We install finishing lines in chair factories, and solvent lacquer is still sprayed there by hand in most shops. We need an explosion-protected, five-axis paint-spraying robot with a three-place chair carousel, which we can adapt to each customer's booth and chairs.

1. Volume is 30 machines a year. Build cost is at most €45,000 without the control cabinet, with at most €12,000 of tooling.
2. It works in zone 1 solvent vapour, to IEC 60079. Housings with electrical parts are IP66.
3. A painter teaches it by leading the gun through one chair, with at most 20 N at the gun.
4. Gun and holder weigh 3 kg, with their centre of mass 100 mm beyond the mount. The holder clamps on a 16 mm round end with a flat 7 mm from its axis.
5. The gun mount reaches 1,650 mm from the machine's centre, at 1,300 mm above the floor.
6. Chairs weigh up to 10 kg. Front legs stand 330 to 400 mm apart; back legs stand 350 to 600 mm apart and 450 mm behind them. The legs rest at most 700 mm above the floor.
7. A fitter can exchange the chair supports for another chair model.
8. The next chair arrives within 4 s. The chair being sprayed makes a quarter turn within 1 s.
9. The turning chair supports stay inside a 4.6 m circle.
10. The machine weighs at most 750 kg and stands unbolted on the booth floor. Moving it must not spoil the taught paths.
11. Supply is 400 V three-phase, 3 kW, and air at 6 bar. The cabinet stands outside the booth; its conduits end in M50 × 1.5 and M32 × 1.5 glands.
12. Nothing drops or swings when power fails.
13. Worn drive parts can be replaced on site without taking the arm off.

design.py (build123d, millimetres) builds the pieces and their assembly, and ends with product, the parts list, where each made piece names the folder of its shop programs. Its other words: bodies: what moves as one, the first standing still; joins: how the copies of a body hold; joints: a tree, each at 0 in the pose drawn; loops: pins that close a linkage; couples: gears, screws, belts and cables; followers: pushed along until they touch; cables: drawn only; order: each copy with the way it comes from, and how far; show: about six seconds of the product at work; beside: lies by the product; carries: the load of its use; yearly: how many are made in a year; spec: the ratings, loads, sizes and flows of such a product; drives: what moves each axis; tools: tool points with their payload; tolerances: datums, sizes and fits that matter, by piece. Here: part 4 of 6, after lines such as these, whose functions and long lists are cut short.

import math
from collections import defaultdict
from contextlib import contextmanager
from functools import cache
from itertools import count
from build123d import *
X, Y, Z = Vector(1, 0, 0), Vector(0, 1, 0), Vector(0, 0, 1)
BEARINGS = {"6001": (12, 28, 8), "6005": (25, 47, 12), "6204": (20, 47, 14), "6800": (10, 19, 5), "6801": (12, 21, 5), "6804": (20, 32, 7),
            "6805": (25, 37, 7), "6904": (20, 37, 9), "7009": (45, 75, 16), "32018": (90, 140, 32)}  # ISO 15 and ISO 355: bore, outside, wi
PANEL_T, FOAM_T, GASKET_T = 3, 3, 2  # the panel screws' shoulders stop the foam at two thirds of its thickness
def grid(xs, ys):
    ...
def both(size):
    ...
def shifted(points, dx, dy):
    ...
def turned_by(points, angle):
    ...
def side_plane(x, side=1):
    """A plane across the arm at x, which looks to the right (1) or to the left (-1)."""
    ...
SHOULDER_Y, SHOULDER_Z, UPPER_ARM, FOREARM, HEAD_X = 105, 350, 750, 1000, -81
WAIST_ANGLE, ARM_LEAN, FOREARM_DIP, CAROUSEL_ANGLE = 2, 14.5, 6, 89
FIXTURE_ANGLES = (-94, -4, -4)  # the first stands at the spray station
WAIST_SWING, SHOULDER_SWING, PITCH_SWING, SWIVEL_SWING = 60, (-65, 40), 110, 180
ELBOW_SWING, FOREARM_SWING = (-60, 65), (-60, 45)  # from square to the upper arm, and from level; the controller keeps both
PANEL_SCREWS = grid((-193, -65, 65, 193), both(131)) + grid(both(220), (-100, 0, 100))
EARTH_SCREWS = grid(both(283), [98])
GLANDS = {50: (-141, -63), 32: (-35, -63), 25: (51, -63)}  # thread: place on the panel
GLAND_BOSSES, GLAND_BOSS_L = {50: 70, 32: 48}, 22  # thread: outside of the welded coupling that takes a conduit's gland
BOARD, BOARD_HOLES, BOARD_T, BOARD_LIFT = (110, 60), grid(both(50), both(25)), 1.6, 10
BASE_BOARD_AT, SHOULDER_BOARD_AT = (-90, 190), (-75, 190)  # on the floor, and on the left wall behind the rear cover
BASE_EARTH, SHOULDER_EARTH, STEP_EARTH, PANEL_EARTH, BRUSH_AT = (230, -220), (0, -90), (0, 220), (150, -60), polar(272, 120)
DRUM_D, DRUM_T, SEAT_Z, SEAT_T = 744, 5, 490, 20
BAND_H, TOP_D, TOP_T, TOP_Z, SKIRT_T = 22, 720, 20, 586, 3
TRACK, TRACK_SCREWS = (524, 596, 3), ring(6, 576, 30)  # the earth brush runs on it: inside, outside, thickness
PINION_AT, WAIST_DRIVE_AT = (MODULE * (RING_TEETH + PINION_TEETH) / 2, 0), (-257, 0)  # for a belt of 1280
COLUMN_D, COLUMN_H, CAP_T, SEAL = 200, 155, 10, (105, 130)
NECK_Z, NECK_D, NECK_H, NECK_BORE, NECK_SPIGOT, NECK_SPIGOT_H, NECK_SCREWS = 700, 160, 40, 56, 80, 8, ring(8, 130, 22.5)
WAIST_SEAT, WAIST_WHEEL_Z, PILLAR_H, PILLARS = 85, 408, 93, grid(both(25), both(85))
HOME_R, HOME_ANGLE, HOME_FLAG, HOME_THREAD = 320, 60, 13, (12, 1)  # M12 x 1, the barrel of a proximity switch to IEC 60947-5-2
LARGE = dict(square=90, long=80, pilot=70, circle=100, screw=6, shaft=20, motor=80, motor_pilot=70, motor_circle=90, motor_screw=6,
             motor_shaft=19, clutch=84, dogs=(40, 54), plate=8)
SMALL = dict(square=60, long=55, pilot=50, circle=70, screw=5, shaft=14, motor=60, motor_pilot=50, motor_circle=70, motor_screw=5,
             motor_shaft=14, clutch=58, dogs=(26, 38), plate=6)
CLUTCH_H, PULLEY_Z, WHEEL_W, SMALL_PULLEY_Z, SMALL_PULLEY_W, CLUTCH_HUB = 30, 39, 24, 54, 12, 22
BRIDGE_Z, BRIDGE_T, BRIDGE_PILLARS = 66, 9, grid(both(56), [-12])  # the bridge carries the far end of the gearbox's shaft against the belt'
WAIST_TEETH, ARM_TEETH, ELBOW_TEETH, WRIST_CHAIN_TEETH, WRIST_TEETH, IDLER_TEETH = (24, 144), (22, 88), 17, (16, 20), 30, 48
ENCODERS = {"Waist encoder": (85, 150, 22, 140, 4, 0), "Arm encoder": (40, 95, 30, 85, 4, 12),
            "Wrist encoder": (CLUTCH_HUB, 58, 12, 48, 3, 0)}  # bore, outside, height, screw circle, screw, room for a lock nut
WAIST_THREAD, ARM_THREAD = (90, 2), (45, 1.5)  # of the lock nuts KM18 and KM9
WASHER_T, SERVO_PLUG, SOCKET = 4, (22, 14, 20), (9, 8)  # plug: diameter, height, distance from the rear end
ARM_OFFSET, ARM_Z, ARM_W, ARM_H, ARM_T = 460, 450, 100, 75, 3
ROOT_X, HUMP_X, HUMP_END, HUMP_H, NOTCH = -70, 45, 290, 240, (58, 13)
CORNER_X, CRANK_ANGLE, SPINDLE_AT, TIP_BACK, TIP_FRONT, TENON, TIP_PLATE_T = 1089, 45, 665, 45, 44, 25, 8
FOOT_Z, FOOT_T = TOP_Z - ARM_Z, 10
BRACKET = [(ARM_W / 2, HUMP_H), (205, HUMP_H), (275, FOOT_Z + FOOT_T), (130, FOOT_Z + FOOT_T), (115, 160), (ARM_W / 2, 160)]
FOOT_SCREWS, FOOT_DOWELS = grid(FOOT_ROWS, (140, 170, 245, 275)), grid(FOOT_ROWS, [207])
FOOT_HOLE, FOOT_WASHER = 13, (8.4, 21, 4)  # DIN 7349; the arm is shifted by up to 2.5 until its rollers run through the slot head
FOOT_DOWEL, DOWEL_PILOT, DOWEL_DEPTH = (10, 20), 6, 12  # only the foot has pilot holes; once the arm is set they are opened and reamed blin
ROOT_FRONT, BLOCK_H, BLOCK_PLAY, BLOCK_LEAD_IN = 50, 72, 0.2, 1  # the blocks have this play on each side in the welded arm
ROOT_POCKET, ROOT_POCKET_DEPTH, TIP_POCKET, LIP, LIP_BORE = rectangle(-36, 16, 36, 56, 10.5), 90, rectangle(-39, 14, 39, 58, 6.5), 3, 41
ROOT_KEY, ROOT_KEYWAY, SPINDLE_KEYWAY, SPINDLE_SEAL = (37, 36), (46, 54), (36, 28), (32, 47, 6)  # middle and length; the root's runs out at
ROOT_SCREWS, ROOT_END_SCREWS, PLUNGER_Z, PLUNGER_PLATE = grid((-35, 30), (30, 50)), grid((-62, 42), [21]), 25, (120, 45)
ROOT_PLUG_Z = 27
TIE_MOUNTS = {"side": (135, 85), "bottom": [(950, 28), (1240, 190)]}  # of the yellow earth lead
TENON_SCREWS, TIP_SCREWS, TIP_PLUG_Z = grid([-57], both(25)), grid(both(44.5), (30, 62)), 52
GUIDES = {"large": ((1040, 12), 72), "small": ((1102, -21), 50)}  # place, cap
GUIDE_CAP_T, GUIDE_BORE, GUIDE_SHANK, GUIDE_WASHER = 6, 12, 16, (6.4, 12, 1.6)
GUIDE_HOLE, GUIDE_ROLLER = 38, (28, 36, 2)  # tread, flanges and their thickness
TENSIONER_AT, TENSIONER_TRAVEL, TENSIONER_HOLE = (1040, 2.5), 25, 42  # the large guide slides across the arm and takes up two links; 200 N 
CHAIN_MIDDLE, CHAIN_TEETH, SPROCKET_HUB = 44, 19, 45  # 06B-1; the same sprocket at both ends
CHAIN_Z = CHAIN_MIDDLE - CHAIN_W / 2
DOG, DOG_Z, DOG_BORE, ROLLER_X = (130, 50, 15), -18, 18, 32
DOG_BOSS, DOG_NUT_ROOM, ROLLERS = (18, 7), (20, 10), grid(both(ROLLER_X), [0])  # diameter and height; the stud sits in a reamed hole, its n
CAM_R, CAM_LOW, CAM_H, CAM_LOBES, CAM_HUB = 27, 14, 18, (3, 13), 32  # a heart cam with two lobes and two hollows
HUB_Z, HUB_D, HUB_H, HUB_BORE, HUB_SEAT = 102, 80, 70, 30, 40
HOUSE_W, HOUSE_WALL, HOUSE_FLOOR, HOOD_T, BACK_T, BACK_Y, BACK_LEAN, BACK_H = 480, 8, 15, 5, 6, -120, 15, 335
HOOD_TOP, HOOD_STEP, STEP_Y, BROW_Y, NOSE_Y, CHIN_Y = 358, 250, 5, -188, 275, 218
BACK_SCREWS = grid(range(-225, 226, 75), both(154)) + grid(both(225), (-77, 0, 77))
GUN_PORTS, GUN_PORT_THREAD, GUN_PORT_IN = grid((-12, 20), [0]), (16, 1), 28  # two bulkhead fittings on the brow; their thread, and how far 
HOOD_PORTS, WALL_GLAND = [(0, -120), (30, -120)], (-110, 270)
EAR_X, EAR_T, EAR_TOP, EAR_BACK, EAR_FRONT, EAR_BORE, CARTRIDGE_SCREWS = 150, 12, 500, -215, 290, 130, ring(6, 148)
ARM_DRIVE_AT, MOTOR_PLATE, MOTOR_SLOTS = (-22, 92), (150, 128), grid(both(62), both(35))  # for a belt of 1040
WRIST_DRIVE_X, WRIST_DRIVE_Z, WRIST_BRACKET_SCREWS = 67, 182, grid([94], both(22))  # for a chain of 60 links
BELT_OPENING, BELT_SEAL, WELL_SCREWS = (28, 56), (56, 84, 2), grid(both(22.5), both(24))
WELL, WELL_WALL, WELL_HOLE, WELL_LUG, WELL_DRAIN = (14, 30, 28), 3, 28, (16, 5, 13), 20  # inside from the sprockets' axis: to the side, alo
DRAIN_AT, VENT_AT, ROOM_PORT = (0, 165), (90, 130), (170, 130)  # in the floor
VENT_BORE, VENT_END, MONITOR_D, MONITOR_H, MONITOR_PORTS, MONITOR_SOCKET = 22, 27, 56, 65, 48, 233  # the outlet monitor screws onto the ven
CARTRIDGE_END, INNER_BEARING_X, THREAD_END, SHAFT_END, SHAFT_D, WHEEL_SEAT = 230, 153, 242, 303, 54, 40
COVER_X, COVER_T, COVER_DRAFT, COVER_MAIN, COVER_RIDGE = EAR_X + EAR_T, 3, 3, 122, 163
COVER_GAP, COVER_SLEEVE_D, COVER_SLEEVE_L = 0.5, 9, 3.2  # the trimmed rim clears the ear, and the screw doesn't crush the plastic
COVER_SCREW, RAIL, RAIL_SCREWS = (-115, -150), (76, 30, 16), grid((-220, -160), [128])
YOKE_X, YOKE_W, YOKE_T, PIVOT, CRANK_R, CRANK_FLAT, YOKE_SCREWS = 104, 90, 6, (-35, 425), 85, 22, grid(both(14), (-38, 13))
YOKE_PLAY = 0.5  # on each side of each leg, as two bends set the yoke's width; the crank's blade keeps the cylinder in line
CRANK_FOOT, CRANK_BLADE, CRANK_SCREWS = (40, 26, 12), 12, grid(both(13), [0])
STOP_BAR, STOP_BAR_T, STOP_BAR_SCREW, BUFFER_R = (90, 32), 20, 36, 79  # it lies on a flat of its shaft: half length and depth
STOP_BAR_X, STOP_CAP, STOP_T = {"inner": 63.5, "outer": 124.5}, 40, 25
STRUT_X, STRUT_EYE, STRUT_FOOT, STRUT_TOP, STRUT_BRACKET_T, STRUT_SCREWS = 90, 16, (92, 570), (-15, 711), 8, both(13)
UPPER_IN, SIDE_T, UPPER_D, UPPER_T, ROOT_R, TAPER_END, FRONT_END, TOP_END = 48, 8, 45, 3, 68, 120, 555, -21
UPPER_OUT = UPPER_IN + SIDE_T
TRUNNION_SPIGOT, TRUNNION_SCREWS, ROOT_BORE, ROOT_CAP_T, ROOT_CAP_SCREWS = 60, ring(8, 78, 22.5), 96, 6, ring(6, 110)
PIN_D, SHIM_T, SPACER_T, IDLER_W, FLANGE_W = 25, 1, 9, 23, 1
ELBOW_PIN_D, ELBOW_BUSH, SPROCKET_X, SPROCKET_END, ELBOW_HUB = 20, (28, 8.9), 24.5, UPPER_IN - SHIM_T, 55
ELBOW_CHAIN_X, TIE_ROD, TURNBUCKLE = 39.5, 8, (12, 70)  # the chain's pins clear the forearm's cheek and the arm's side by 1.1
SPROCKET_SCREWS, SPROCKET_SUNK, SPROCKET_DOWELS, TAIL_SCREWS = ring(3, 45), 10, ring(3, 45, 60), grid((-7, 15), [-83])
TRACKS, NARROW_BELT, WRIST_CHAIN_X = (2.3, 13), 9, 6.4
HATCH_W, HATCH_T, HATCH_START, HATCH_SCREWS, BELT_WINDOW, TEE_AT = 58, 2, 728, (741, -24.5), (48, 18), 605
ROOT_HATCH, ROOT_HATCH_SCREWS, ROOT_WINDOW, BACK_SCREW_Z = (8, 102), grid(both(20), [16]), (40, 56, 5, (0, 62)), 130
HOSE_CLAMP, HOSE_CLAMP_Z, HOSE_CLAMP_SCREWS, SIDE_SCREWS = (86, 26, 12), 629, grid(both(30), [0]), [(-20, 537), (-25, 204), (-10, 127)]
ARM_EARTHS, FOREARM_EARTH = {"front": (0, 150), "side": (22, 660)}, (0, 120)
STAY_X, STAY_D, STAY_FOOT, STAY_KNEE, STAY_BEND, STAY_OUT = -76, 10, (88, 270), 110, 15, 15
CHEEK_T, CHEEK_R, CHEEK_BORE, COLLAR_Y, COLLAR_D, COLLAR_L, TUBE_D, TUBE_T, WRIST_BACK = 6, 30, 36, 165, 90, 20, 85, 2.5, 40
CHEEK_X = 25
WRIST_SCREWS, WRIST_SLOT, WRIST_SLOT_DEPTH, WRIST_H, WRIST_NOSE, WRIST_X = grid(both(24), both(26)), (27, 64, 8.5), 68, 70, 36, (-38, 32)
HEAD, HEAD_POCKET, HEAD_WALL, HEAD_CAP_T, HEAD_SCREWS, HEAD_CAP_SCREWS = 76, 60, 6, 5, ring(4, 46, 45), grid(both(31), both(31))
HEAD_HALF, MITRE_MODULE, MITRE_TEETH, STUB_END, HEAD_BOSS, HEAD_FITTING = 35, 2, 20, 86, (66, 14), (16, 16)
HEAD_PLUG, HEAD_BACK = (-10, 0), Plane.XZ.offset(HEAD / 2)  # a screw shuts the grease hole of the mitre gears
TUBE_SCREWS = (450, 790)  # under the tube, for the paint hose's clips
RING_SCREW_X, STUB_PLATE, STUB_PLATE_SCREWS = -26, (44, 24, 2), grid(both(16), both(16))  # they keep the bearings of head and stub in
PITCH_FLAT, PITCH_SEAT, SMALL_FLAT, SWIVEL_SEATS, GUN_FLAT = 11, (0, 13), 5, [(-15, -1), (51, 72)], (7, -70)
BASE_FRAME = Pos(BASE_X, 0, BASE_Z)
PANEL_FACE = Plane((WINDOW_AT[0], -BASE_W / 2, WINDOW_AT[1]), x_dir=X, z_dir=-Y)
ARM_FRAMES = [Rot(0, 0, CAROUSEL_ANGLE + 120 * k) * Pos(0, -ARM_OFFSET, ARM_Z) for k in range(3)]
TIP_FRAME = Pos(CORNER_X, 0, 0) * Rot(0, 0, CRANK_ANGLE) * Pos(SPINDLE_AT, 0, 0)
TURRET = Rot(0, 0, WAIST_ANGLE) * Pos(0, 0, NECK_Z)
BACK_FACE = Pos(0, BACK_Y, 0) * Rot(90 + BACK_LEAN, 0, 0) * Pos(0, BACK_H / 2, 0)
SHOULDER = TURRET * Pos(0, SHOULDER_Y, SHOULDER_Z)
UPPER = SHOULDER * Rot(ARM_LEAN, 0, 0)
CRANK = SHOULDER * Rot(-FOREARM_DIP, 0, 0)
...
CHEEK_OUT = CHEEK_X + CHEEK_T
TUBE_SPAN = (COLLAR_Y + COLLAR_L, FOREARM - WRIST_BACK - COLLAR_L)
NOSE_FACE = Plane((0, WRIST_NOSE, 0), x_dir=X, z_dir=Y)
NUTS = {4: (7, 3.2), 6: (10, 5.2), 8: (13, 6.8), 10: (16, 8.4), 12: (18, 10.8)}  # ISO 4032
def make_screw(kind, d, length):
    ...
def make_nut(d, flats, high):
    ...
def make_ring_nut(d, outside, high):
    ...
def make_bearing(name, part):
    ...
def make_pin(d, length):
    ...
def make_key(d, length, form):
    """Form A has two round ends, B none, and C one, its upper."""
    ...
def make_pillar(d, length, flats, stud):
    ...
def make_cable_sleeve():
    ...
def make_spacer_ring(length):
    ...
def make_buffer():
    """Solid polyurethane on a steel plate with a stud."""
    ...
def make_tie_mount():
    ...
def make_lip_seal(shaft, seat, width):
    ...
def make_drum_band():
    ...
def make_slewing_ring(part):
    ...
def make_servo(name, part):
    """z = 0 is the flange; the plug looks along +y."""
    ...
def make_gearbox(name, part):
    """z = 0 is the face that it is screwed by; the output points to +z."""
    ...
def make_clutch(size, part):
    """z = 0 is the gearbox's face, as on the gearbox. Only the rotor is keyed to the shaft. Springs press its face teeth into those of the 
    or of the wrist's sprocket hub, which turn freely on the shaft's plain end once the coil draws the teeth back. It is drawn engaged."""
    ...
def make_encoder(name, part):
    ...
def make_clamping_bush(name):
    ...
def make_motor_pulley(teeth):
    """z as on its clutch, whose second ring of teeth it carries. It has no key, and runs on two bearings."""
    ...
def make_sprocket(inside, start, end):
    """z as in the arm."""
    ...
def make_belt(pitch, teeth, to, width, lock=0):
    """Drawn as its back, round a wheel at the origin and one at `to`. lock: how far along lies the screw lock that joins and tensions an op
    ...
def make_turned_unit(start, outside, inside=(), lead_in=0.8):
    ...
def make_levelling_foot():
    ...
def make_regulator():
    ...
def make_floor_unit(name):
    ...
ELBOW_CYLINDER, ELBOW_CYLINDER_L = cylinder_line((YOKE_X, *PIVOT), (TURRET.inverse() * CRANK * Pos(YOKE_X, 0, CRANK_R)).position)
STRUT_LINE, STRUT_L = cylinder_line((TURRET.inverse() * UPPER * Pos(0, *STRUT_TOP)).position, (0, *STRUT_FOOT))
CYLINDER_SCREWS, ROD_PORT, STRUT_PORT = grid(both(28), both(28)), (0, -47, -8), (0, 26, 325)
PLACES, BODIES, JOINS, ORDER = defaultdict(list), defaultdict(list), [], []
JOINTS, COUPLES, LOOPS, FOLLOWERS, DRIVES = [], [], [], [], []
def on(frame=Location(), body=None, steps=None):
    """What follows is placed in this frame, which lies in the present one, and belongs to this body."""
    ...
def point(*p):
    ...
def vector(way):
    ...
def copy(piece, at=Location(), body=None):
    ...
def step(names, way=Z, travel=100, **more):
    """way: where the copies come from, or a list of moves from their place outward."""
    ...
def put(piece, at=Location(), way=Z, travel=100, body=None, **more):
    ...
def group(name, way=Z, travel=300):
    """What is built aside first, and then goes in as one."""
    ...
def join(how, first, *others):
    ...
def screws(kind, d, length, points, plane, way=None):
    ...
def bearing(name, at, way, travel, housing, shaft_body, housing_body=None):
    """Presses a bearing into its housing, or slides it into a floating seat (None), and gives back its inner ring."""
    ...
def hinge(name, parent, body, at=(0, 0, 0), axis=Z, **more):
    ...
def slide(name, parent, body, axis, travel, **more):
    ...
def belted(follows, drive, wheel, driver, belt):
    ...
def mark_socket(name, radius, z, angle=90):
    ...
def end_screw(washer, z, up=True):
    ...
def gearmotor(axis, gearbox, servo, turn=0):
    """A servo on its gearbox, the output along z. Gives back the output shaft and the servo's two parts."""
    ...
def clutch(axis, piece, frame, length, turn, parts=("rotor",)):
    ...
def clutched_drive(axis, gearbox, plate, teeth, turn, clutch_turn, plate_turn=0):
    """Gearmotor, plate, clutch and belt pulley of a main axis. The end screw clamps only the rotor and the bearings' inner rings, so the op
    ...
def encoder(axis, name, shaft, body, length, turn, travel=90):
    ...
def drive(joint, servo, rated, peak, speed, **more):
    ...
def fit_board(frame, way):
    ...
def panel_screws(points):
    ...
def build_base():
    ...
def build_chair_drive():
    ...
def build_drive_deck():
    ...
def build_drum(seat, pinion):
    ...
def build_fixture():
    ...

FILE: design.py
def weld_carousel_arm():
    bottom = put("Arm bottom")
    outer, inner = put("Arm outer side", way=-Y), put("Arm inner side", way=Y)
    lid, hump = put("Arm top", Pos(0, 0, ARM_H - ARM_T)), put("Arm hump")
    for side in (outer, inner):
        join("weld", side, bottom, lid, hump)
    cheeks = [put("Bracket cheek", side_plane(x), Y) for x in (ROOT_X, HUMP_X - ARM_T)]
    sole, roof = put("Bracket sole", Pos(0, 0, BRACKET[5][1]), Y), put("Bracket roof")
    foot = put("Bracket foot", Pos(0, 0, FOOT_Z), -Z)
    for cheek in cheeks:
        join("weld", cheek, inner, sole, roof, foot)
    x, z = TIE_MOUNTS["side"]
    join("glue", inner, put("Tie mount", Location(Plane((x, ARM_W / 2, z), x_dir=Z, z_dir=Y)), Y, 20))
    for at, angle in zip(TIE_MOUNTS["bottom"], (0, CRANK_ANGLE)):
        join("glue", bottom, put("Tie mount", Pos(*at) * Rot(0, 0, angle) * Rot(180, 0, 0), -Z, 20))


def build_carousel_arm(k):
    """Gives back the root shaft's body and its rollers."""
    root, spindle, pin = f"root shaft {k + 1}", f"spindle {k + 1}", f"plunger pin {k + 1}"
    chair = f"chair {k + 1}"
    weld_carousel_arm()
    with group("root block", -Z, 120):
        block = put("Root block")
        lower = bearing("6204", Pos(0, 0, LIP), Z, 90, block, root)
        with on(body=root):
            cam, driver = put("Detent cam", Pos(0, 0, LIP + 14), X), put("Root sprocket", way=X)
            shaft = put("Root shaft", way=-Z)
            put("Key 6x36", Pos(0, 0, ROOT_KEY[0]) * Rot(180, 0, 0))
            join("press", shaft, lower, bearing("6204", Pos(0, 0, BLOCK_H - LIP - 14), Z, 40, block, root, "carousel"))
            end_screw("Small end washer", BLOCK_H - LIP)
            put("Key 6x14", Pos(0, 0, DOG_Z + DOG[2] / 2), X, 20)
            with on(Pos(0, 0, DOG_Z)), group("dog", -Z, 100):
                put("Dog")
                rollers = step([copy("Cam follower", Pos(*p, -DOG_BOSS[1]) * Rot(180, 0, 0)) for p in ROLLERS], -Z, 30)
                step([copy("Nut M8", Pos(*p, DOG[2] - DOG_NUT_ROOM[1])) for p in ROLLERS], travel=20)
            end_screw("Small end washer", DOG_Z, False)
    screws("Button", 6, 8, [(0, ROOT_PLUG_Z)], ROOT_END_FACE)
    face = Plane.XZ.offset(ARM_W / 2)
    put("Plunger plate", face.location, -Y)
    screws("Button", 5, 16, ROOT_SCREWS + ROOT_END_SCREWS, face.offset(ARM_T))
    screws("Button", 5, 12, [(-x, z) for x, z in ROOT_SCREWS], Plane((0, ARM_W / 2, 0), x_dir=-X, z_dir=Y))
    with on(face.offset(ARM_T).location * Pos(0, PLUNGER_Z)):
        _, tip = step([copy("Plunger body"), copy("Plunger pin", body=pin)], travel=50)
        slide(pin, "carousel", pin, Z, [0, 14])
    FOLLOWERS.append({"joint": pin, "between": [tip, cam], "toward": -1})
    for size, (at, _) in GUIDES.items():
        with on(Pos(*at)):
            with group("guide roller", [Y * (TENSIONER_AT[1] - at[1]), Z * 100] if size == "large" else Z):
                put(f"{size.title()} guide pin")
                put("Guide roller", Pos(0, 0, CHAIN_Z - GUIDE_ROLLER[2]), -Z, 60)
                put("Guide spacer", Pos(0, 0, ARM_T), -Z, 60)
            screws("Cap", 6, 90, [(0, 0)], top(ARM_H + GUIDE_CAP_T))
            put("Guide washer", under(0).location, -Z, 20)
            put("Nut M6", under(-GUIDE_WASHER[2]).location, -Z, 20)
    with on(TIP_FRAME):
        with group("tip block", X):
            block = put("Tip block")
            lower = bearing("6005", Pos(0, 0, LIP), Z, 90, block, spindle)
            with on(body=spindle):
                driven = put("Spindle sprocket", way=X)
                with group("spindle", travel=100):
                    shaft = put("Spindle")
                    join("press", block, put("Spindle seal", Pos(0, 0, BLOCK_H - LIP), -Z, body="carousel"))
                    join("press", shaft, lower, bearing("6005", Pos(0, 0, BLOCK_H - LIP - 12), -Z, 90, block, spindle, "carousel"))
                    put("Key 8x28", Pos((BEARINGS["6005"][0] - HUB_BORE) / 2, 0, SPINDLE_KEYWAY[0]), X, 20)
                end_screw("Small end washer", LIP, False)
        screws("Button", 5, 12, TENON_SCREWS, top(ARM_H))
        screws("Button", 5, 12, TENON_SCREWS, under(0))
        hinge(chair, "carousel", spindle, (0, 0, ARM_H / 2))
    hinge(root, "carousel", root, (0, 0, BLOCK_H / 2), **({"holds_by": [tip, cam]} if k else {}))
    belted(chair, root, driven, driver, put("Chain", Pos(0, 0, CHAIN_MIDDLE), in_place="wound"))  # the chain is drawn as a band
    with on(TIP_FRAME):
        put("Tip plate", side_plane(TIP_FRONT), X)
        screws("Button", 5, 20, TIP_SCREWS, Plane.YZ.offset(TIP_FRONT + TIP_PLATE_T))
        screws("Cap", 8, 8, [(0, TIP_PLUG_Z)], Plane.YZ.offset(TIP_FRONT + TIP_PLATE_T))
        with on(Pos(0, 0, HUB_Z), spindle):
            put("Key 8x28", Pos(0, 0, HUB_SEAT / 2), X, 20)
            with on(Rot(0, 0, FIXTURE_ANGLES[k] - CRANK_ANGLE)), group("fixture"):
                build_fixture()
            end_screw("Large end washer", HUB_SEAT)
    return root, rollers


def build_housing():
    with group("shoulder housing"):
        floor = put("Housing floor")
        walls = [put("Housing wall", side_plane(x)) for x in (-HOUSE_W / 2, HOUSE_IN)]
        hood = put("Housing hood")
        back = put("Housing back", BACK_FACE * Pos(0, 0, -BACK_T), -Y)
        for wall in walls:
            join("weld", wall, floor, hood, back)
        join("weld", hood, floor, back)
        join("weld", back, floor)
        with on(Pos(0, SHOULDER_Y, SHOULDER_Z)):
            for side, ear, stop, x in ((-1, "Left housing ear", "Shoulder stop", -EAR_X), (1, "Housing ear", "Forearm stop", EAR_X - STOP_T)):
                ear = put(ear, side_plane(side * EAR_X))
                join("weld", ear, hood, put(stop, side_plane(x), -X * side, 40))
        join("glue", hood, put("Belt seal", Pos(0, SHOULDER_Y, HOOD_STEP - HOOD_T - BELT_SEAL[2]), [-Z * 20, -Y * 400]))
        put("Earth stud", Pos(*SHOULDER_EARTH, HOUSE_FLOOR), [Z * 60, -Y * 400])
        put("Earth stud", Pos(*STEP_EARTH, HOOD_STEP), travel=20)
        put("Drain fitting", Pos(*DRAIN_AT, HOUSE_FLOOR), [Z * 60, -Y * 400])
        put("Air port", Pos(*ROOM_PORT, HOUSE_FLOOR), [Z * 60, -Y * 400])
        put("Purge vent", Pos(*VENT_AT), -Z, 40)
        with on(Pos(*VENT_AT, HOUSE_FLOOR)):
            put("Outlet monitor", way=[Z * 60, -Y * 400])
            mark_socket("outlet monitor", MONITOR_D / 2 + SOCKET[1], MONITOR_PORTS, MONITOR_SOCKET)
            mark_socket("room pressure", MONITOR_D / 2 + SOCKET[1], MONITOR_PORTS, 0)
    screws("Cap", 10, 35, NECK_SCREWS, top(HOUSE_FLOOR), [Z * 60, -Y * 400])
    for level, points in DRIVER_HOLES.items():
        step([copy("Blanking plug", Pos(*p, level)) for p in points], travel=20)
    step([copy("Gun port", BROW_FACE.location * Pos(*p)) for p in GUN_PORTS], BROW_FACE.z_dir, 40)
    step([copy("Air port", Pos(*p, HOOD_TOP)) for p in HOOD_PORTS], travel=30)


def fit_well(piece, side):
    """side: 1 for the front half, -1 for the rear one. Sealant closes the joint between them."""
    bolts = shifted([p for p in WELL_SCREWS if p[1] * side > 0], 0, SHOULDER_Y)
    put(piece, Pos(0, SHOULDER_Y, WRIST_DRIVE_Z) * Rot(0, 0, 90 - 90 * side), [-Z * 2, -Y * 400])
    screws("Button", 4, 16, bolts, top(HOOD_STEP))
    step([copy("Nut M4", Pos(*p, WRIST_DRIVE_Z + WELL_TOP - WELL_FLANGE) * Rot(180, 0, 0)) for p in bolts], [-Z * 8, -Y * 400])
    if side < 0:
        with on(Pos(0, SHOULDER_Y, WRIST_DRIVE_Z + WELL_BOLT_Z) * Plane.XZ.location):
            screws("Button", 4, 16, [(0, 0)], top(WELL_LUG[1]))
            put("Nut M4", under(-WELL_LUG[1]).location, [-Z * 6.3, -Y * 30, Z * 400])


def build_wrist_drive(axis, side):
    """side: -1 left, 1 right. The output points to the middle."""
    with on(Location(Plane((side * WRIST_DRIVE_X, SHOULDER_Y, WRIST_DRIVE_Z), x_dir=-side * Y, z_dir=-side * X))):
        with group(f"{axis} drive", [-Y * 2, X * side * 100, Z * 16, X * side * 300]):
            _, servo = gearmotor(axis, "Wrist gearbox", "Wrist servo", 180)
            put("Wrist motor bracket")
            hub = clutch(axis, "Wrist clutch", SMALL, 20, 180, ("rotor", "hub"))
            with on(Pos(0, 0, SMALL["plate"] + CLUTCH_H)):
                head = encoder(axis, "Wrist encoder", hub, f"{axis} output", 16, 225 - 45 * side, 40)
                join("glue", head, put("Well gasket", Pos(0, 0, ENCODERS["Wrist encoder"][2]), travel=30))
            sprocket = put("Wrist motor sprocket", Pos(0, 0, SMALL_PULLEY_Z) * Rot(0, 0, 180), body=f"{axis} output")
            join("glue", hub, sprocket)
    screws("Button", 6, 12, [(side * x, SHOULDER_Y + y) for x, y in WRIST_BRACKET_SCREWS], top(HOOD_STEP))
    # Both wrist motors also turn with the shoulder, and the swivel's with the pitch
    drive(axis, servo, 10.5, 15, 453 if axis == "pitch" else 522, brake=True, **{"with": "elbow"})
    return sprocket


def cartridge_bearings(body):
    cartridge = put("Bearing cartridge", body="turret")
    width = BEARINGS["7009"][2]
    return [bearing("7009", Pos(0, 0, z), way, 40, cartridge, body, "turret") for z, way in ((INNER_BEARING_X, -Z), (CARTRIDGE_END - width, Z))]


def build_main_stage(axis, side, shaft, body):
    """Encoder, wheel, drive and belt at one end of the shoulder axis; z points outward."""
    wheel_z = HOUSE_W / 2 + PULLEY_Z
    with on(Pos(0, 0, CARTRIDGE_END)):
        encoder(axis, "Arm encoder", shaft, body, 35, 135 + 45 * side)
    with on(Pos(0, 0, wheel_z), body):
        with group("wheel", travel=60):
            wheel, bush = put("Arm wheel"), put("Arm clamping bush", travel=40)
        join("clamp", bush, wheel, shaft)
    motor = (ARM_DRIVE_AT[0] - SHOULDER_Y, side * (ARM_DRIVE_AT[1] - SHOULDER_Z))
    turn = 90 - 90 * side
    with on(Pos(*motor, HOUSE_W / 2)):
        with group(f"{axis} drive"):
            pulley, servo = clutched_drive(axis, "Arm gearbox", "Arm motor plate", ARM_TEETH[0], turn, turn, turn)
            step([copy("Bridge pillar", Pos(*p, LARGE["plate"])) for p in turned_by(BRIDGE_PILLARS, turn)], travel=20)
        screws("Cap", 8, 16, MOTOR_SLOTS, top(LARGE["plate"]))
    belt = put("Arm belt", Pos(0, 0, wheel_z + 1.5) * Rot(0, 0, math.degrees(math.atan2(motor[1], motor[0]))), in_place="wound")  # endless, as at the waist
    with on(Pos(*motor, HOUSE_W / 2) * Rot(0, 0, turn)):
        put("Spacer ring 3", Pos(0, 0, PULLEY_Z + WHEEL_W), travel=20, body=f"{axis} output")
        with on(Pos(0, 0, BRIDGE_Z)):
            with group("bridge", travel=30):
                bearing("6904", Location(), Z, 20, put("Pulley bridge"), f"{axis} output")
            screws("Button", 8, 25, BRIDGE_PILLARS, top(BRIDGE_T))
            with on(body=f"{axis} output"):
                end_screw("Small end washer", BRIDGE_T)
    return pulley, wheel, belt, servo


def idler(piece, body, carrier, way, travel):
    """A stepped idler on two bearings; z points outward from the middle of the arm. Gives back the idler and its inner rings."""
    with on(Pos(0, 0, SHIM_T / 2)), group("idler", way, travel):
        wheel = put(piece, body=body)
        join("crimp", wheel, put("Large idler flange", Pos(0, 0, IDLER_W - FLANGE_W), travel=20, body=body))
        if piece == "Wrist idler":
            join("crimp", wheel, put("Small idler flange", way=-Z, travel=20, body=body))
        first = bearing("6805", Location(), -Z, 20, wheel, carrier, body)
        put("Bearing spacer", Pos(0, 0, 7), body=carrier, travel=30)
        second = bearing("6805", Pos(0, 0, IDLER_W - 7), Z, 20, wheel, carrier, body)
    return wheel, [first, second]


def weld_upper_arm():
    """The channel is welded to the back on the bench, and the web to both sides before the front goes in."""
    left = put("Upper arm left side", side_plane(-UPPER_OUT))
    with group("arm back", X, 100):
        back = put("Upper arm back")
        join("weld", back, put("Upper arm channel", way=Y))
    web = put("Upper arm web", ARM_WEB_FACE.location, X)
    right = put("Upper arm right side", side_plane(UPPER_IN), X)
    front = put("Upper arm front", way=Y)
    for side, plate in ((-1, left), (1, right)):
        join("weld", plate, back, web, front, put("Strut post", Pos(0, *STRUT_TOP) * side_plane(side * UPPER_OUT, side), X * side))
    put("Elbow stop", side_plane(UPPER_OUT), X, 40)
    screws("Flat", 8, 25, [(y, -z) for y, z in TAIL_SCREWS], Plane(side_plane(UPPER_IN, -1)))
    put("Root hatch", ROOT_BACK_FACE.location, ROOT_BACK_FACE.z_dir, 40)
    screws("Button", 3, 5, ROOT_HATCH_SCREWS, ROOT_BACK_FACE.offset(HATCH_T))

def stop_bar(place, aside, forward):
    """z runs along its shaft, and x out of the flat. The cap comes in under the shaft so far aside, where there is room."""
    with on(Pos(0, 0, STOP_BAR_X[place])):
        put("Stop bar cap", way=[Z * aside, -X * 48.5, forward * 75, X * 300 + forward * 100])
        with group("stop bar", X, 200):
            put("Stop bar")
            points, face = bar_holes(CRANK_FLAT, BUFFER_R, -1)
            step([copy("Buffer", face.location * Pos(*p)) for p in points], -X, 20)
        screws("Cap", 8, 50, *bar_holes(CRANK_FLAT + STOP_BAR[1], STOP_BAR_SCREW))


def build_elbow_shaft():
    """z runs to the right along the shoulder axis, x toward the crank. The two pressed inner rings hold the row between them."""
    shaft = put("Elbow shaft")
    with group("root cap", -Z, 140), on(body="upper arm"):
        put("Root cap", CRANK_TO_ARM * Pos(0, 0, UPPER_IN))
        join("press", shaft, bearing("6005", Pos(0, 0, UPPER_IN), -Z, 30, None, "elbow shaft"))
    sprockets, idlers = {}, {}
    for side, axis in ((1, "swivel"), (-1, "pitch")):
        with on(Location() if side > 0 else Rot(180, 0, 0)):
            def sprocket():
                put("Key 8x20", Pos(0, 0, SPROCKET_KEYWAYS[1][0]), X, 20)
                sprockets[side] = put("Elbow drive sprocket", way=-Z * side, travel=140)

            def wheel():
                idlers[axis], rings = idler("Shoulder idler", f"{axis} shoulder idler", "elbow shaft", -Z * side, 140)
                join("press", shaft, *rings)

            shim = lambda z: lambda: put("Shim", Pos(0, 0, z), -Z * side, 140)
            for fit in (shim(SPROCKET_END), sprocket, shim(SPROCKET_X - SHIM_T), wheel)[::side]:
                fit()
        if side > 0:
            put("Shim", Pos(0, 0, -SHIM_T / 2), -Z, 140)
    join("press", shaft, bearing("6005", Rot(180, 0, 0) * Pos(0, 0, UPPER_IN), -Z, 30, None, "elbow shaft", "upper arm"))
    return shaft, sprockets, idlers


def build_wrist_unit():
    """The housing with head, shafts and gears; gives back the pulleys of pitch and swivel."""
    housing = put("Wrist housing")
    with on(Rot(FOREARM_DIP, 0, 0)):
        with on(side_plane(0, -1)):
            end_ring = bearing("6800", Pos(0, 0, -20), Z, 80, housing, "swivel shaft")
            put("Thick shim", Pos(0, 0, PITCH_SEAT[1]), body="head", travel=40)
            rings = [bearing("6805", Pos(0, 0, 16), Z, 40, housing, "head")]
            put("Wide shim", Pos(0, 0, 23), body="head", travel=40)
            rings.append(bearing("6805", Pos(0, 0, 30), Z, 40, housing, "head"))
        back = Vector(0, -1, 0).rotate(Axis.X, -FOREARM_DIP)
        pitch = put("Pitch pulley", side_plane(-1, -1), back, body="head")
        swivel = put("Swivel pulley", side_plane(13, -1), back, body="swivel shaft")
        with on(side_plane(0, -1), "head"):
            shaft = put("Pitch shaft")
            join("press", shaft, *rings)
            join("glue", shaft, pitch)
            inner = bearing("6801", Pos(0, 0, -HEAD_X - HEAD_HALF), Z, 20, shaft, "swivel shaft")
        with on(Pos(HEAD_X, 0, 0), "head"):
            head = put("Wrist head", way=-X)
            screws("Cap", 4, 12, HEAD_SCREWS, Plane((HEAD_HALF - HEAD_WALL, 0, 0), x_dir=Y, z_dir=-X))
        shaft = put("Swivel shaft", side_plane(0, -1), -X, 160, "swivel shaft")
        with on(Pos(HEAD_X, 0, 0), "head"):
            driver = put("Mitre gear", side_plane(0), -X, body="swivel shaft")
            join("press", shaft, end_ring, inner)
            join("glue", shaft, swivel, driver)
            rings = [bearing("6800", Pos(0, 0, HEAD_POCKET / 2), -Z, 90, head, "tool"), bearing("6001", Pos(0, 0, -HEAD / 2), -Z, 20, head, "tool")]
            with on(Rot(0, 0, STUB_TURN), "tool"):
                gear = put("Mitre gear", Rot(180, 0, 0), (-X).rotate(Axis.Z, -STUB_TURN))
                stub = put("Tool stub", way=-Z)
                join("press", stub, *rings)
                join("glue", stub, gear)
                screws("Button", 8, 12, [(0, 0)], under(-STUB_END))
            screws("Button", 4, 6, [HEAD_PLUG], HEAD_BACK)
            put("Stub plate", under(-HEAD / 2).location, -Z)
            screws("Button", 3, 8, STUB_PLATE_SCREWS, under(-HEAD / 2 - STUB_PLATE[2]))
            with on(side_plane(-HEAD_HALF, -1)):
                put("Head cap")
                screws("Flat", 3, 12, HEAD_CAP_SCREWS, top(HEAD_CAP_T))
                put("Head breather", Pos(*HEAD_FITTING, HEAD_BOSS[1]), travel=20)
            hinge("swivel", "head", "tool", range=list(both(SWIVEL_SWING)))
        hinge("pitch", "forearm", "head", (-25, 0, 0), X, range=[a - FOREARM_DIP for a in both(PITCH_SWING)])
        hinge("swivel shaft", "head", "swivel shaft", (-45, 0, 0), X)
    screws("Set", 6, 20, [(RING_SCREW_X, 0)], NOSE_FACE)
    COUPLES.append({"follows": "swivel shaft", "drive": "swivel", "ratio": 1, "between": [driver, gear]})
    return {"pitch": pitch, "swivel": swivel}


def build_forearm():
    """Gives back the wrist's pulleys, and the elbow's sprockets and idlers. Nothing at the elbow lies loose while the forearm goes into the fork."""
    along = lambda y, way: Location(Plane((0, y, 0), x_dir=-X, z_dir=way))
    tube = put("Forearm tube", along(TUBE_SPAN[0], Y))
    collar = put("Forearm collar", along(COLLAR_Y, Y), -Y)
    join("weld", tube, collar, put("Forearm collar", Pos(0, FOREARM - WRIST_BACK, 0) * Rot(90, 0, 0), Y))
    bridge = put("Forearm bridge", Pos(0, 0, CHEEK_R - UPPER_T), -Y)
    cheeks = {side: put("Forearm cheek", side_plane(x), -Y) for side, x in ((-1, -CHEEK_OUT), (1, CHEEK_X))}
    for cheek in cheeks.values():
        join("weld", cheek, collar, bridge)
    screws("Button", 4, 6, [FOREARM_EARTH], top(CHEEK_R))
    screws("Button", 3, 5, [(0, -y) for y in TUBE_SCREWS], under(-TUBE_D / 2))
    with on(Pos(0, FOREARM, 0)):
        with group("wrist", Y):
            wrist = build_wrist_unit()
        screws("Cap", 5, 50, WRIST_SCREWS, NOSE_FACE.offset(-36))
    sprockets, idlers, width = {}, {}, BEARINGS["6804"][2]
    for side in (1, -1):
        with on(side_plane(0, side)):
            with group("sprocket", travel=40):
                sprockets[side] = put("Elbow sprocket")
                bearing("6804", Pos(0, 0, CHEEK_X), -Z, 20, sprockets[side], "upper arm")
                put("Spacer ring 8", Pos(0, 0, CHEEK_X + width), travel=30, body="upper arm")
                bearing("6804", Pos(0, 0, SPROCKET_END - width), Z, 20, sprockets[side], "upper arm")
            screws("Cap", 4, 12, SPROCKET_SCREWS, top(SPROCKET_END - SPROCKET_SUNK))
            dowels = step([copy("Dowel 5x16", Pos(*p, CHEEK_X)) for p in SPROCKET_DOWELS], travel=30)
            join("press", sprockets[side], *dowels)
    with group("idlers", -Y, 100):
        sleeve = put("Idler sleeve", side_plane(0), body="upper arm")
        for side, axis in ((1, "swivel"), (-1, "pitch")):
            with on(side_plane(0, side)):
                idlers[axis], rings = idler("Wrist idler", f"{axis} elbow idler", "upper arm", Z, 40)
                join("press", sleeve, *rings)
    return wrist, sprockets, idlers


STUB_TURN = 180 / MITRE_TEETH  # a gap of its gear faces a tooth of the other
CRANK_PLANE = Location(Plane((0, 0, 0), x_dir=Z, z_dir=X))
CRANK_TO_ARM = (CRANK * CRANK_PLANE).inverse() * UPPER * side_plane(0)
TRUNNION_TURN = Rot(0, 0, -ARM_LEAN - 90)
ARM_SPAN = math.dist(ARM_DRIVE_AT, (SHOULDER_Y, SHOULDER_Z))


def build_arm(motor_sprockets):
    with on(SHOULDER * side_plane(0, -1), "turret"):
        with group("trunnion"):
            rings = cartridge_bearings("upper arm")
            with on(TRUNNION_TURN, "upper arm"):
                trunnion = put("Shoulder trunnion", way=-Z, travel=220)
                join("press", trunnion, *rings)
                put("Arm lock nut", Pos(0, 0, CARTRIDGE_END))
        screws("Cap", 8, 20, CARTRIDGE_SCREWS, top(COVER_X + 10))
    with on(UPPER, "upper arm"):
        with group("upper arm", [X * 12, Z * 300]):
            weld_upper_arm()
        screws("Flat", 6, 20, TRUNNION_SCREWS, Plane.YZ.offset(-UPPER_IN))
        hinge("shoulder", "turret", "upper arm", (-190, 0, 0), X, range=[a - ARM_LEAN for a in SHOULDER_SWING])
    with on(CRANK * CRANK_PLANE, "elbow shaft"), group("elbow shaft"):
        shaft, drive_sprockets, shoulder_idlers = build_elbow_shaft()
    with on(UPPER, "upper arm"):
        screws("Flat", 6, 14, ROOT_CAP_SCREWS, Plane.YZ.offset(UPPER_OUT + ROOT_CAP_T))
        hinge("elbow shaft", "upper arm", "elbow shaft", axis=X)
    with on(SHOULDER * side_plane(0), "turret"):
        with group("cartridge", travel=200):  # drawn on by a stud in the shaft's end and a tube on the outer bearing's inner ring, so that the arm's bearings take no force
            join("press", shaft, *cartridge_bearings("elbow shaft"))
        screws("Cap", 8, 20, CARTRIDGE_SCREWS, top(COVER_X + 10))
        put("Arm lock nut", Pos(0, 0, CARTRIDGE_END), body="elbow shaft")
    with on(SHOULDER * side_plane(0, -1) * TRUNNION_TURN, "upper arm"):
        stop_bar("outer", -24, Y)
    with on(CRANK * CRANK_PLANE, "elbow shaft"):
        stop_bar("inner", 37, -Y)  # it limits the forearm against the upper arm
        stop_bar("outer", -24, -Y)  # and this one against the level

    with on(FORE, "forearm"):
        with group("forearm", Y):
            wrist_pulleys, elbow_sprockets, elbow_idlers = build_forearm()
        hinge("elbow", "upper arm", "forearm", axis=X, range=[a + ARM_LEAN + FOREARM_DIP for a in ELBOW_SWING])
    with on(UPPER * Pos(0, 0, UPPER_ARM), "upper arm"):
        put("Elbow pin", side_plane(0), X, 120)
        for side in (1, -1):
            put("Elbow bush", side_plane(side * (UPPER_OUT - ELBOW_BUSH[1]), side), X * side, 20)
            put("Elbow cap", side_plane(side * UPPER_OUT, side), X * side)
            screws("Painted", 8, 25, [(0, 0)], Plane((side * (UPPER_OUT + 11), 0, 0), x_dir=Y, z_dir=side * X))

    for side, axis in ((1, "swivel"), (-1, "pitch")):
        track = lambda x, width: side_plane(x if side > 0 else -x - width)
        low, high = f"{axis} shoulder idler", f"{axis} elbow idler"
        with on(FORE, "forearm"):
            belt = put("Forearm belt", track(TRACKS[0], NARROW_BELT), in_place="wound")
            hinge(high, "upper arm", high, (side * IDLER_W / 2, 0, 0), X)
            belted(high, "pitch" if side < 0 else "swivel shaft", elbow_idlers[axis], wrist_pulleys[axis], belt)
        with on(UPPER, "upper arm"):
            hinge(low, "elbow shaft", low, (side * IDLER_W / 2, 0, 0), X)
            belted(low, high, shoulder_idlers[axis], elbow_idlers[axis], put("Upper arm belt", track(TRACKS[1], NARROW_BELT), in_place="wound"))
            belted("elbow shaft", "elbow", drive_sprockets[side], elbow_sprockets[side], put("Elbow chain", side_plane(side * ELBOW_CHAIN_X), in_place="wound"))
        # The open chain is drawn round the motor's sprocket on a wire, or on the end of the worn one, and closed behind the root hatch with its clip facing inward.
        with on(SHOULDER, "turret"):
            belted(f"{axis} output", low, motor_sprockets[axis], shoulder_idlers[axis], put("Wrist motor chain", side_plane(side * WRIST_CHAIN_X), in_place="threaded"))

    for side, axis, carrier, body, peak, speed in ((-1, "shoulder", trunnion, "upper arm", 350, 140), (1, "elbow", shaft, "elbow shaft", 180, 112)):
        with on(SHOULDER * side_plane(0, side), "turret"):
            pulley, wheel, belt, servo = build_main_stage(axis, side, carrier, body)
        belted(f"{axis} output", "shoulder" if side < 0 else "elbow shaft", pulley, wheel, belt)
        drive(axis, servo, 165, peak, speed, brake=True, **({"with": "shoulder"} if side > 0 else {}))
    with on(UPPER, "upper arm"):
        put("Elbow hatch", way=Z - Y)
        screws("Button", 3, 5, [(0, HATCH_SCREWS[0])], ARM_BACK_FACE.offset(HATCH_T))
        screws("Button", 3, 5, [(0, HATCH_SCREWS[1])], top(ARM_TOP + HATCH_T))
        screws("Button", 3, 5, [(0, BACK_SCREW_Z)], ARM_BACK_FACE)
        put("Air tee", ARM_BACK_FACE.location * Pos(0, TEE_AT), -Y)
        screws("Button", 3, 8, [(0, TEE_AT + 16)], ARM_BACK_FACE.offset(4))
        left = Plane((-UPPER_OUT, 0, 0), x_dir=-Y, z_dir=-X)
        put("Hose clamp", left.location * Pos(0, HOSE_CLAMP_Z), -X)
        screws("Cap", 4, 12, shifted(HOSE_CLAMP_SCREWS, 0, HOSE_CLAMP_Z), left.offset(5))
        screws("Button", 4, 8, [(-y, z) for y, z in SIDE_SCREWS], left)
        screws("Button", 4, 8, [ARM_EARTHS["side"]], Plane.YZ.offset(UPPER_OUT))
        screws("Button", 4, 6, [ARM_EARTHS["front"]], ARM_FRONT_FACE)


def pivot_bush(eye, length, middle, side=1, body=None):
    join("press", eye, put(f"Pivot bush {length}", middle * side_plane(-length / 2), X * side, 40, body))


def build_balancers():
    """With a gun of 3 kg, 2.5 bar at the shoulder and 2.6 at the elbow leave about 10 N to the teaching hand, and 50 N with the arm stretched upward."""
    with on(TURRET, "turret"):
        with group("yoke"):
            yoke = put("Cylinder yoke", Pos(YOKE_X, PIVOT[0], HOOD_TOP))
            for side in (1, -1):
                pivot_bush(yoke, YOKE_T, Pos(YOKE_X + side * (YOKE_W - YOKE_T) / 2, *PIVOT), side)
        bolts = shifted(YOKE_SCREWS, YOKE_X, PIVOT[0])
        screws("Cap", 8, 20, bolts, top(HOOD_TOP + YOKE_T))
        step([copy("Nut M8", Pos(*p, HOOD_TOP - HOOD_T) * Rot(180, 0, 0)) for p in bolts], [-Z * 80, -Y * 400])
        crank = TURRET.inverse() * CRANK * Pos(YOKE_X, 0, 0)
        with group("elbow balancer"):
            with on(ELBOW_CYLINDER, "elbow cylinder"):
                step([copy("Elbow cylinder barrel"), copy("Elbow cylinder rod", body="elbow piston")])
                put("Elbow cylinder cap", way=-Z)
                screws("Cap", 6, 35, CYLINDER_SCREWS, under(-210))
                hinge("elbow cylinder", "turret", "elbow cylinder", axis=X)
                slide("elbow piston", "elbow cylinder", "elbow piston", Z, [-80, 85])
            with on(crank):
                with on(body="elbow shaft"), group("crank", -Z, 100):
                    pivot_bush(put("Balancer crank"), CRANK_BLADE, Pos(0, 0, CRANK_R))
                for piece, side in (("Clevis screw", 1), ("Nut M10", -1)):
                    put(piece, Pos(0, 0, CRANK_R) * side_plane(side * 12, side), X * side, 40, "elbow piston")
                LOOPS.append({"between": ["elbow piston", "elbow shaft"], "at": point(0, 0, CRANK_R), "axis": vector(X)})
        with on(crank, "elbow shaft"):
            screws("Cap", 8, 25, CRANK_SCREWS, top(CRANK_FLAT + CRANK_FOOT[2]))
        for side in (1, -1):
            put("Short shoulder screw", Pos(0, *PIVOT) * side_plane(YOKE_X + side * (YOKE_W / 2 + YOKE_PLAY), side), X * side, 18, "elbow cylinder")
        for side, name in ((1, "right"), (-1, "left")):
            barrel, piston, face = f"{name} strut", f"{name} strut piston", side * (STRUT_X + STRUT_EYE / 2 + 0.25)
            with group("strut", X * side, 150):
                with on(Pos(side * STRUT_X, 0, 0) * STRUT_LINE):
                    tube, rod, _ = step([copy("Strut barrel", body=barrel), copy("Strut rod", body=piston), copy("Strut bellows", body=piston)])
                    pivot_bush(tube, STRUT_EYE, Location(), body=barrel)
                    pivot_bush(rod, STRUT_EYE, Pos(0, 0, STRUT_L), body=piston)
                    hinge(barrel, "upper arm", barrel, axis=X)
                    slide(piston, barrel, piston, Z, [-9, 219])
                    LOOPS.append({"between": [piston, "turret"], "at": point(0, 0, STRUT_L), "axis": vector(X)})
                put("Strut bracket", Pos(face, STRUT_FOOT[0], EAR_TOP) * Rot(0, 0, 90 - 90 * side), X * side)
                put("Long shoulder screw", Pos(0, *STRUT_FOOT) * side_plane(face - side * (STRUT_EYE + 0.5), -side), -X * side, 30)
            screws("Cap", 6, 20, grid([side * (EAR_X + EAR_T / 2)], [STRUT_FOOT[0] + y for y in STRUT_SCREWS]), top(EAR_TOP + STRUT_BRACKET_T))
            put("Post shoulder screw", TURRET.inverse() * UPPER * Pos(0, *STRUT_TOP) * side_plane(face, side), X * side, 30, "upper arm")
    with on(UPPER):
        put("Transport stay", way=-X, body="stay")
        with on(Pos(-UPPER_OUT, *STAY_FOOT)):
            slide("stay", "upper arm", "stay", -X, [0, 40], loose=True)


def earthed_panel(piece):
    panel = put(piece)
    join("weld", panel, put("Weld stud", Pos(*PANEL_EARTH) * Rot(180, 0, 0), -Z, 20))
    return panel


def gland_seat(thread):
    return Pos(*GLANDS[thread], PANEL_T + GLAND_BOSS_L * (thread in GLAND_BOSSES))


def close_up():
    with on(SHOULDER, "turret"):
        for side, name in ((1, "Right"), (-1, "Left")):
            face = lambda x: Plane((side * x, 0, 0), x_dir=side * Y, z_dir=side * X)
            seen = lambda points: [(side * y, z) for y, z in points]
            put("Wall gland", face(HOUSE_W / 2).location * Pos(*seen(shifted([WALL_GLAND], -SHOULDER_Y, -SHOULDER_Z))[0]), X * side, 20)
            put("Cover pillar", face(HOUSE_W / 2).location * Pos(*seen([COVER_SCREW])[0]), X * side, 20)
            with group("cover", X * side):
                cover = put(f"{name} cover", side_plane(side * COVER_X))
                with on(face(COVER_X).location * Pos(*seen([RAIL_MIDDLE])[0])):
                    join("glue", cover, put("Cover rail", way=-Z))
                    screws("Button", 4, 12, [(0, 0)], rim_face(0, RAIL_TOP).offset(COVER_T + 0.15))
            put("Cover sleeve", face(COVER_X + COVER_RIDGE - COVER_T).location * Pos(*seen([COVER_SCREW])[0]), X * side, 20)
            screws("Button", 6, 12, seen([COVER_SCREW]), face(COVER_X + COVER_RIDGE - COVER_T + COVER_SLEEVE_L))
            screws("Button", 5, 25, [(-side * y, z) for y, z in RAIL_SCREWS], Plane((side * EAR_X, 0, 0), x_dir=-side * Y, z_dir=-side * X))
    with on(TURRET * BACK_FACE, "turret"):
        put("Rear gasket", travel=40)
        with on(Pos(0, 0, GASKET_T)), group("rear cover", travel=40):
            earthed_panel("Rear cover")
        panel_screws(BACK_SCREWS)
    for turn, panel in ((180, "Service panel"), (0, "Cable panel")):
        with on(BASE_FRAME * Rot(0, 0, turn) * PANEL_FACE.location):
            put("Base gasket")
            if turn:
                with on(Pos(0, 0, GASKET_T)), group("service panel"):
                    earthed_panel(panel)
            else:
                screws("Button", 6, 10, EARTH_SCREWS, top(0))
                with on(Pos(0, 0, GASKET_T)), group("cable panel"):
                    join("weld", earthed_panel(panel), *[put(f"Gland boss M{thread}", Pos(*GLANDS[thread], PANEL_T), travel=20) for thread in GLAND_BOSSES])
                    for thread, name in zip(GLANDS, ("Conduit gland", "Hose gland", "Teach socket")):
                        put(name, gland_seat(thread), travel=30)
                    put("Gland nut M25", Pos(*GLANDS[25]) * Rot(180, 0, 0), -Z, 30)
            panel_screws(PANEL_SCREWS)


PLUG_AT = (305, -590)


def build_robot():
    build_base()
    slot_head = build_chair_drive()
    drum = build_drum(*build_drive_deck())
    for k, frame in enumerate(ARM_FRAMES):
        with on(frame, "carousel"):
            with group("carousel arm"):
                root, rollers = build_carousel_arm(k)
            step([copy("Foot washer", Pos(*p, FOOT_Z + FOOT_T)) for p in FOOT_SCREWS], travel=20)
            screws("Cap", 8, 30, FOOT_SCREWS, top(FOOT_Z + FOOT_T + FOOT_WASHER[2]))
            join("press", drum, *step([copy("Dowel 10x20", Pos(*p, FOOT_Z + FOOT_T - FOOT_DOWEL[1])) for p in FOOT_DOWELS], travel=30))
        if not k:
            FOLLOWERS.append({"joint": root, "between": [rollers[0], slot_head], "pushed": True})
    with on(TURRET, "turret"):
        build_housing()
        fit_well("Front belt well", 1)
        sprockets = {axis: build_wrist_drive(axis, side) for side, axis in ((-1, "pitch"), (1, "swivel"))}
        fit_well("Rear belt well", -1)
        fit_board(side_plane(-HOUSE_IN) * Pos(*SHOULDER_BOARD_AT), [Z * 60, -X * 300])
    build_arm(sprockets)
    build_balancers()
    close_up()
    put("Teach plug", Pos(*PLUG_AT, 0) * Rot(0, 0, -20))


build_robot()

if __name__ == "__main__":
    assembly = Compound(children=[
        *[at * make_base_floor() for at in PLACES["Base floor"]],  # Base floor
        *[at * make_base_rear_wall() for at in PLACES["Base rear wall"]],  # Base rear wall
        *[at * make_base_front_wall() for at in PLACES["Base front wall"]],  # Base front wall
        *[at * make_base_deck() for at in PLACES["Base deck"]],  # Base deck
        *[at * make_foot_lug() for at in PLACES["Foot lug"]],  # Foot lug
        *[at * make_fixed_drum() for at in PLACES["Fixed drum"]],  # Fixed drum
        *[at * make_drum_flange() for at in PLACES["Drum flange"]],  # Drum flange
        *[at * make_levelling_foot() for at in PLACES["Levelling foot"]],  # Levelling foot
        *[at * make_nut(12, *NUTS[12]) for at in PLACES["Nut M12"]],  # Nut M12
        *[at * make_regulator() for at in PLACES["Regulator"]],  # Regulator
        *[at * make_turned_unit(0, ((44, 16),), ((30, 16),)) for at in PLACES["Regulator nut"]],  # Regulator nut
        *[at * make_turned_unit(-30, ((40, 0), (48, 10))) for at in PLACES["Gauge"]],  # Gauge
        *[at * make_nut(40, 46, 6) for at in PLACES["Gauge nut"]],  # Gauge nut
        *[at * make_turned_unit(-10, ((12, 0), (17, 5), (12, 16)), ((6.2, 16),)) for at in PLACES["Air port"]],  # Air port
        *[at * make_floor_unit("Terminal block") for at in PLACES["Terminal block"]],  # Terminal block
        *[at * make_floor_unit("Signal terminals") for at in PLACES["Signal terminals"]],  # Signal terminals
        *[at * make_floor_unit("Ex i terminals") for at in PLACES["Ex i terminals"]],  # Ex i terminals
        *[at * make_floor_unit("Gun valves") for at in PLACES["Gun valves"]],  # Gun valves
        *[at * make_screw("Cap", 5, 10) for at in PLACES["Cap screw M5x10"]],  # Cap screw M5x10
        *[at * make_floor_unit("Purge valve") for at in PLACES["Purge valve"]],  # Purge valve
        *[at * make_floor_unit("Pressure switch") for at in PLACES["Pressure switch"]],  # Pressure switch
        *[at * make_floor_unit("Air manifold") for at in PLACES["Air manifold"]],  # Air manifold
        *[at * make_floor_unit("Balancer switch") for at in PLACES["Balancer switch"]],  # Balancer switch
        *[at * make_floor_unit("Grease block") for at in PLACES["Grease block"]],  # Grease block
        *[at * make_turned_unit(-6, ((6, 0), (12, 10), (6, 18))) for at in PLACES["Earth stud"]],  # Earth stud
        *[at * make_pillar(3, BOARD_LIFT, 5.5, 4) for at in PLACES["Board pillar"]],  # Board pillar
        *[at * make_clutch_board() for at in PLACES["Clutch board"]],  # Clutch board
        *[at * make_screw("Cap", 3, 6) for at in PLACES["Cap screw M3x6"]],  # Cap screw M3x6
        *[at * make_gearbox("Chair gearbox", "case") for at in PLACES["Chair gearbox case"]],  # Chair gearbox case
        *[at * make_gearbox("Chair gearbox", "input") for at in PLACES["Chair gearbox input"]],  # Chair gearbox input
        *[at * make_gearbox("Chair gearbox", "output") for at in PLACES["Chair gearbox output"]],  # Chair gearbox output
        *[at * make_servo("Chair servo", "stator") for at in PLACES["Chair servo stator"]],  # Chair servo stator
        *[at * make_servo("Chair servo", "rotor") for at in PLACES["Chair servo rotor"]],  # Chair servo rotor
        *[at * make_screw("Cap", 5, 20) for at in PLACES["Cap screw M5x20"]],  # Cap screw M5x20
        *[at * make_screw("Button", 6, 20) for at in PLACES["Button screw M6x20"]],  # Button screw M6x20
        *[at * make_drive_disc() for at in PLACES["Drive disc"]],  # Drive disc
        *[at * make_small_end_washer() for at in PLACES["Small end washer"]],  # Small end washer
        *[at * make_screw("Flat", 6, 16) for at in PLACES["Flat screw M6x16"]],  # Flat screw M6x16
        *[at * make_slot_head() for at in PLACES["Slot head"]],  # Slot head
        *[at * make_screw("Cap", 5, 35) for at in PLACES["Cap screw M5x35"]],  # Cap screw M5x35
        *[at * make_column() for at in PLACES["Column"]],  # Column
        *[at * make_pin(8, 24) for at in PLACES["Dowel 8x24"]],  # Dowel 8x24
        *[at * make_bearing("32018", "inner") for at in PLACES["Bearing 32018 inner"]],  # Bearing 32018 inner
        *[at * make_bearing("32018", "outer") for at in PLACES["Bearing 32018 outer"]],  # Bearing 32018 outer
        *[at * make_column_cap() for at in PLACES["Column cap"]],  # Column cap
        *[at * make_lip_seal(*SEAL, CAP_T) for at in PLACES["Lip seal"]],  # Lip seal
        *[at * make_screw("Cap", 6, 20) for at in PLACES["Cap screw M6x20"]],  # Cap screw M6x20
        *[at * make_waist_shaft() for at in PLACES["Waist shaft"]],  # Waist shaft
        *[at * make_cable_sleeve() for at in PLACES["Cable sleeve"]],  # Cable sleeve
        *[at * make_ring_nut(WAIST_THREAD[0], 120, 16) for at in PLACES["Waist lock nut"]],  # Waist lock nut
        *[at * make_seat_plate() for at in PLACES["Seat plate"]],  # Seat plate
        *[at * make_screw("Cap", 10, 40) for at in PLACES["Cap screw M10x40"]],  # Cap screw M10x40
        *[at * make_encoder("Waist encoder", "head") for at in PLACES["Waist encoder head"]],  # Waist encoder head
        *[at * make_encoder("Waist encoder", "ring") for at in PLACES["Waist encoder ring"]],  # Waist encoder ring
        *[at * make_screw("Cap", 4, 30) for at in PLACES["Cap screw M4x30"]],  # Cap screw M4x30
        *[at * make_stop_block() for at in PLACES["Stop block"]],  # Stop block
        *[at * make_turned_unit(-20, ((12, -6), (18, 0), (12, SEAT_T + 61))) for at in PLACES["Home switch"]],  # Home switch
        *[at * make_turned_unit(-20, ((12, -6), (18, 0), (12, SEAT_T + 10), (10, SEAT_T + 62), (8, SEAT_T + TOP_Z - TOP_T - TRACK[2] - SEAT_Z))) for at in PLACES["Earth brush"]],  # Earth brush
        *[at * make_turned_unit(-20, ((12, -6), (18, 0), (12, SEAT_T), (8, SEAT_T + 35)), ((4, SEAT_T + 35),)) for at in PLACES["Gear nozzle"]],  # Gear nozzle
        *[at * make_turned_unit(-20, ((12, 0), (8, 10)), ((4, 10),)) for at in PLACES["Grease fitting"]],  # Grease fitting
        *[at * make_waist_wheel() for at in PLACES["Waist wheel"]],  # Waist wheel
        *[at * make_buffer() for at in PLACES["Buffer"]],  # Buffer
        *[at * make_clamping_bush("waist") for at in PLACES["Waist clamping bush"]],  # Waist clamping bush
        *[at * make_pillar(8, PILLAR_H, 17, 14) for at in PLACES["Motor pillar"]],  # Motor pillar
        *[at * make_gearbox("Waist gearbox", "case") for at in PLACES["Waist gearbox case"]],  # Waist gearbox case
        *[at * make_gearbox("Waist gearbox", "input") for at in PLACES["Waist gearbox input"]],  # Waist gearbox input
        *[at * make_gearbox("Waist gearbox", "output") for at in PLACES["Waist gearbox output"]],  # Waist gearbox output
        *[at * make_servo("Arm servo", "stator") for at in PLACES["Arm servo stator"]],  # Arm servo stator
        *[at * make_servo("Arm servo", "rotor") for at in PLACES["Arm servo rotor"]],  # Arm servo rotor
        *[at * make_waist_motor_plate() for at in PLACES["Waist motor plate"]],  # Waist motor plate
        *[at * make_clutch("large", "field") for at in PLACES["Arm clutch field"]],  # Arm clutch field
        *[at * make_clutch("large", "rotor") for at in PLACES["Arm clutch rotor"]],  # Arm clutch rotor
        *[at * make_screw("Cap", 6, 25) for at in PLACES["Cap screw M6x25"]],  # Cap screw M6x25

        *[at * make_motor_pulley(WAIST_TEETH[0]) for at in PLACES["Motor pulley 24"]],  # Motor pulley 24
        *[at * make_bearing("6904", "inner") for at in PLACES["Bearing 6904 inner"]],  # Bearing 6904 inner
        *[at * make_bearing("6904", "outer") for at in PLACES["Bearing 6904 outer"]],  # Bearing 6904 outer
        *[at * make_spacer_ring(6) for at in PLACES["Spacer ring 6"]],  # Spacer ring 6
        *[at * make_screw("Cap", 8, 25) for at in PLACES["Cap screw M8x25"]],  # Cap screw M8x25
        *[at * make_belt(8, WAIST_TEETH, (-WAIST_DRIVE_AT[0], 0), 21) for at in PLACES["Waist belt"]],  # Waist belt
        *[at * make_gearbox("Carousel gearbox", "case") for at in PLACES["Carousel gearbox case"]],  # Carousel gearbox case
        *[at * make_gearbox("Carousel gearbox", "input") for at in PLACES["Carousel gearbox input"]],  # Carousel gearbox input
        *[at * make_gearbox("Carousel gearbox", "output") for at in PLACES["Carousel gearbox output"]],  # Carousel gearbox output
        *[at * make_servo("Carousel servo", "stator") for at in PLACES["Carousel servo stator"]],  # Carousel servo stator
        *[at * make_servo("Carousel servo", "rotor") for at in PLACES["Carousel servo rotor"]],  # Carousel servo rotor
        *[at * make_screw("Flat", 6, 35) for at in PLACES["Flat screw M6x35"]],  # Flat screw M6x35
        *[at * make_carousel_pinion() for at in PLACES["Carousel pinion"]],  # Carousel pinion
        *[at * make_screw("Flat", 8, 30) for at in PLACES["Flat screw M8x30"]],  # Flat screw M8x30
        *[at * make_slewing_ring("inner") for at in PLACES["Slewing ring inner"]],  # Slewing ring inner
        *[at * make_slewing_ring("outer") for at in PLACES["Slewing ring outer"]],  # Slewing ring outer
        *[at * make_screw("Cap", 12, 50) for at in PLACES["Cap screw M12x50"]],  # Cap screw M12x50
        *[at * make_drum_band() for at in PLACES["Drum band"]],  # Drum band
        *[at * make_drum_plate() for at in PLACES["Drum plate"]],  # Drum plate
        *[at * make_drum_riser() for at in PLACES["Drum riser"]],  # Drum riser
        *[at * make_drum_skirt() for at in PLACES["Drum skirt"]],  # Drum skirt
        *[at * make_earth_track() for at in PLACES["Earth track"]],  # Earth track
        *[at * make_screw("Button", 5, 10) for at in PLACES["Button screw M5x10"]],  # Button screw M5x10
        *[at * make_pillar(5, HOME_FLAG, 13, 7) for at in PLACES["Home flag"]],  # Home flag
        *[at * make_screw("Flat", 12, 60) for at in PLACES["Painted screw M12x60"]],  # Painted screw M12x60
        *[at * make_arm_bottom() for at in PLACES["Arm bottom"]],  # Arm bottom
        *[at * make_arm_outer_side() for at in PLACES["Arm outer side"]],  # Arm outer side
        *[at * make_arm_inner_side() for at in PLACES["Arm inner side"]],  # Arm inner side
        *[at * make_arm_top() for at in PLACES["Arm top"]],  # Arm top
        *[at * make_arm_hump() for at in PLACES["Arm hump"]],  # Arm hump
        *[at * make_bracket_cheek() for at in PLACES["Bracket cheek"]],  # Bracket cheek
        *[at * make_bracket_sole() for at in PLACES["Bracket sole"]],  # Bracket sole
        *[at * make_bracket_roof() for at in PLACES["Bracket roof"]],  # Bracket roof
        *[at * make_bracket_foot() for at in PLACES["Bracket foot"]],  # Bracket foot
        *[at * make_tie_mount() for at in PLACES["Tie mount"]],  # Tie mount
        *[at * make_root_block() for at in PLACES["Root block"]],  # Root block
        *[at * make_bearing("6204", "inner") for at in PLACES["Bearing 6204 inner"]],  # Bearing 6204 inner
        *[at * make_bearing("6204", "outer") for at in PLACES["Bearing 6204 outer"]],  # Bearing 6204 outer
        *[at * make_detent_cam() for at in PLACES["Detent cam"]],  # Detent cam
        *[at * make_sprocket(20, LIP + 14 + CAM_H, BLOCK_H - LIP - 14) for at in PLACES["Root sprocket"]],  # Root sprocket
        *[at * make_root_shaft() for at in PLACES["Root shaft"]],  # Root shaft
        *[at * make_key(20, ROOT_KEY[1], "C") for at in PLACES["Key 6x36"]],  # Key 6x36
        *[at * make_key(DOG_BORE, 14, "C") for at in PLACES["Key 6x14"]],  # Key 6x14
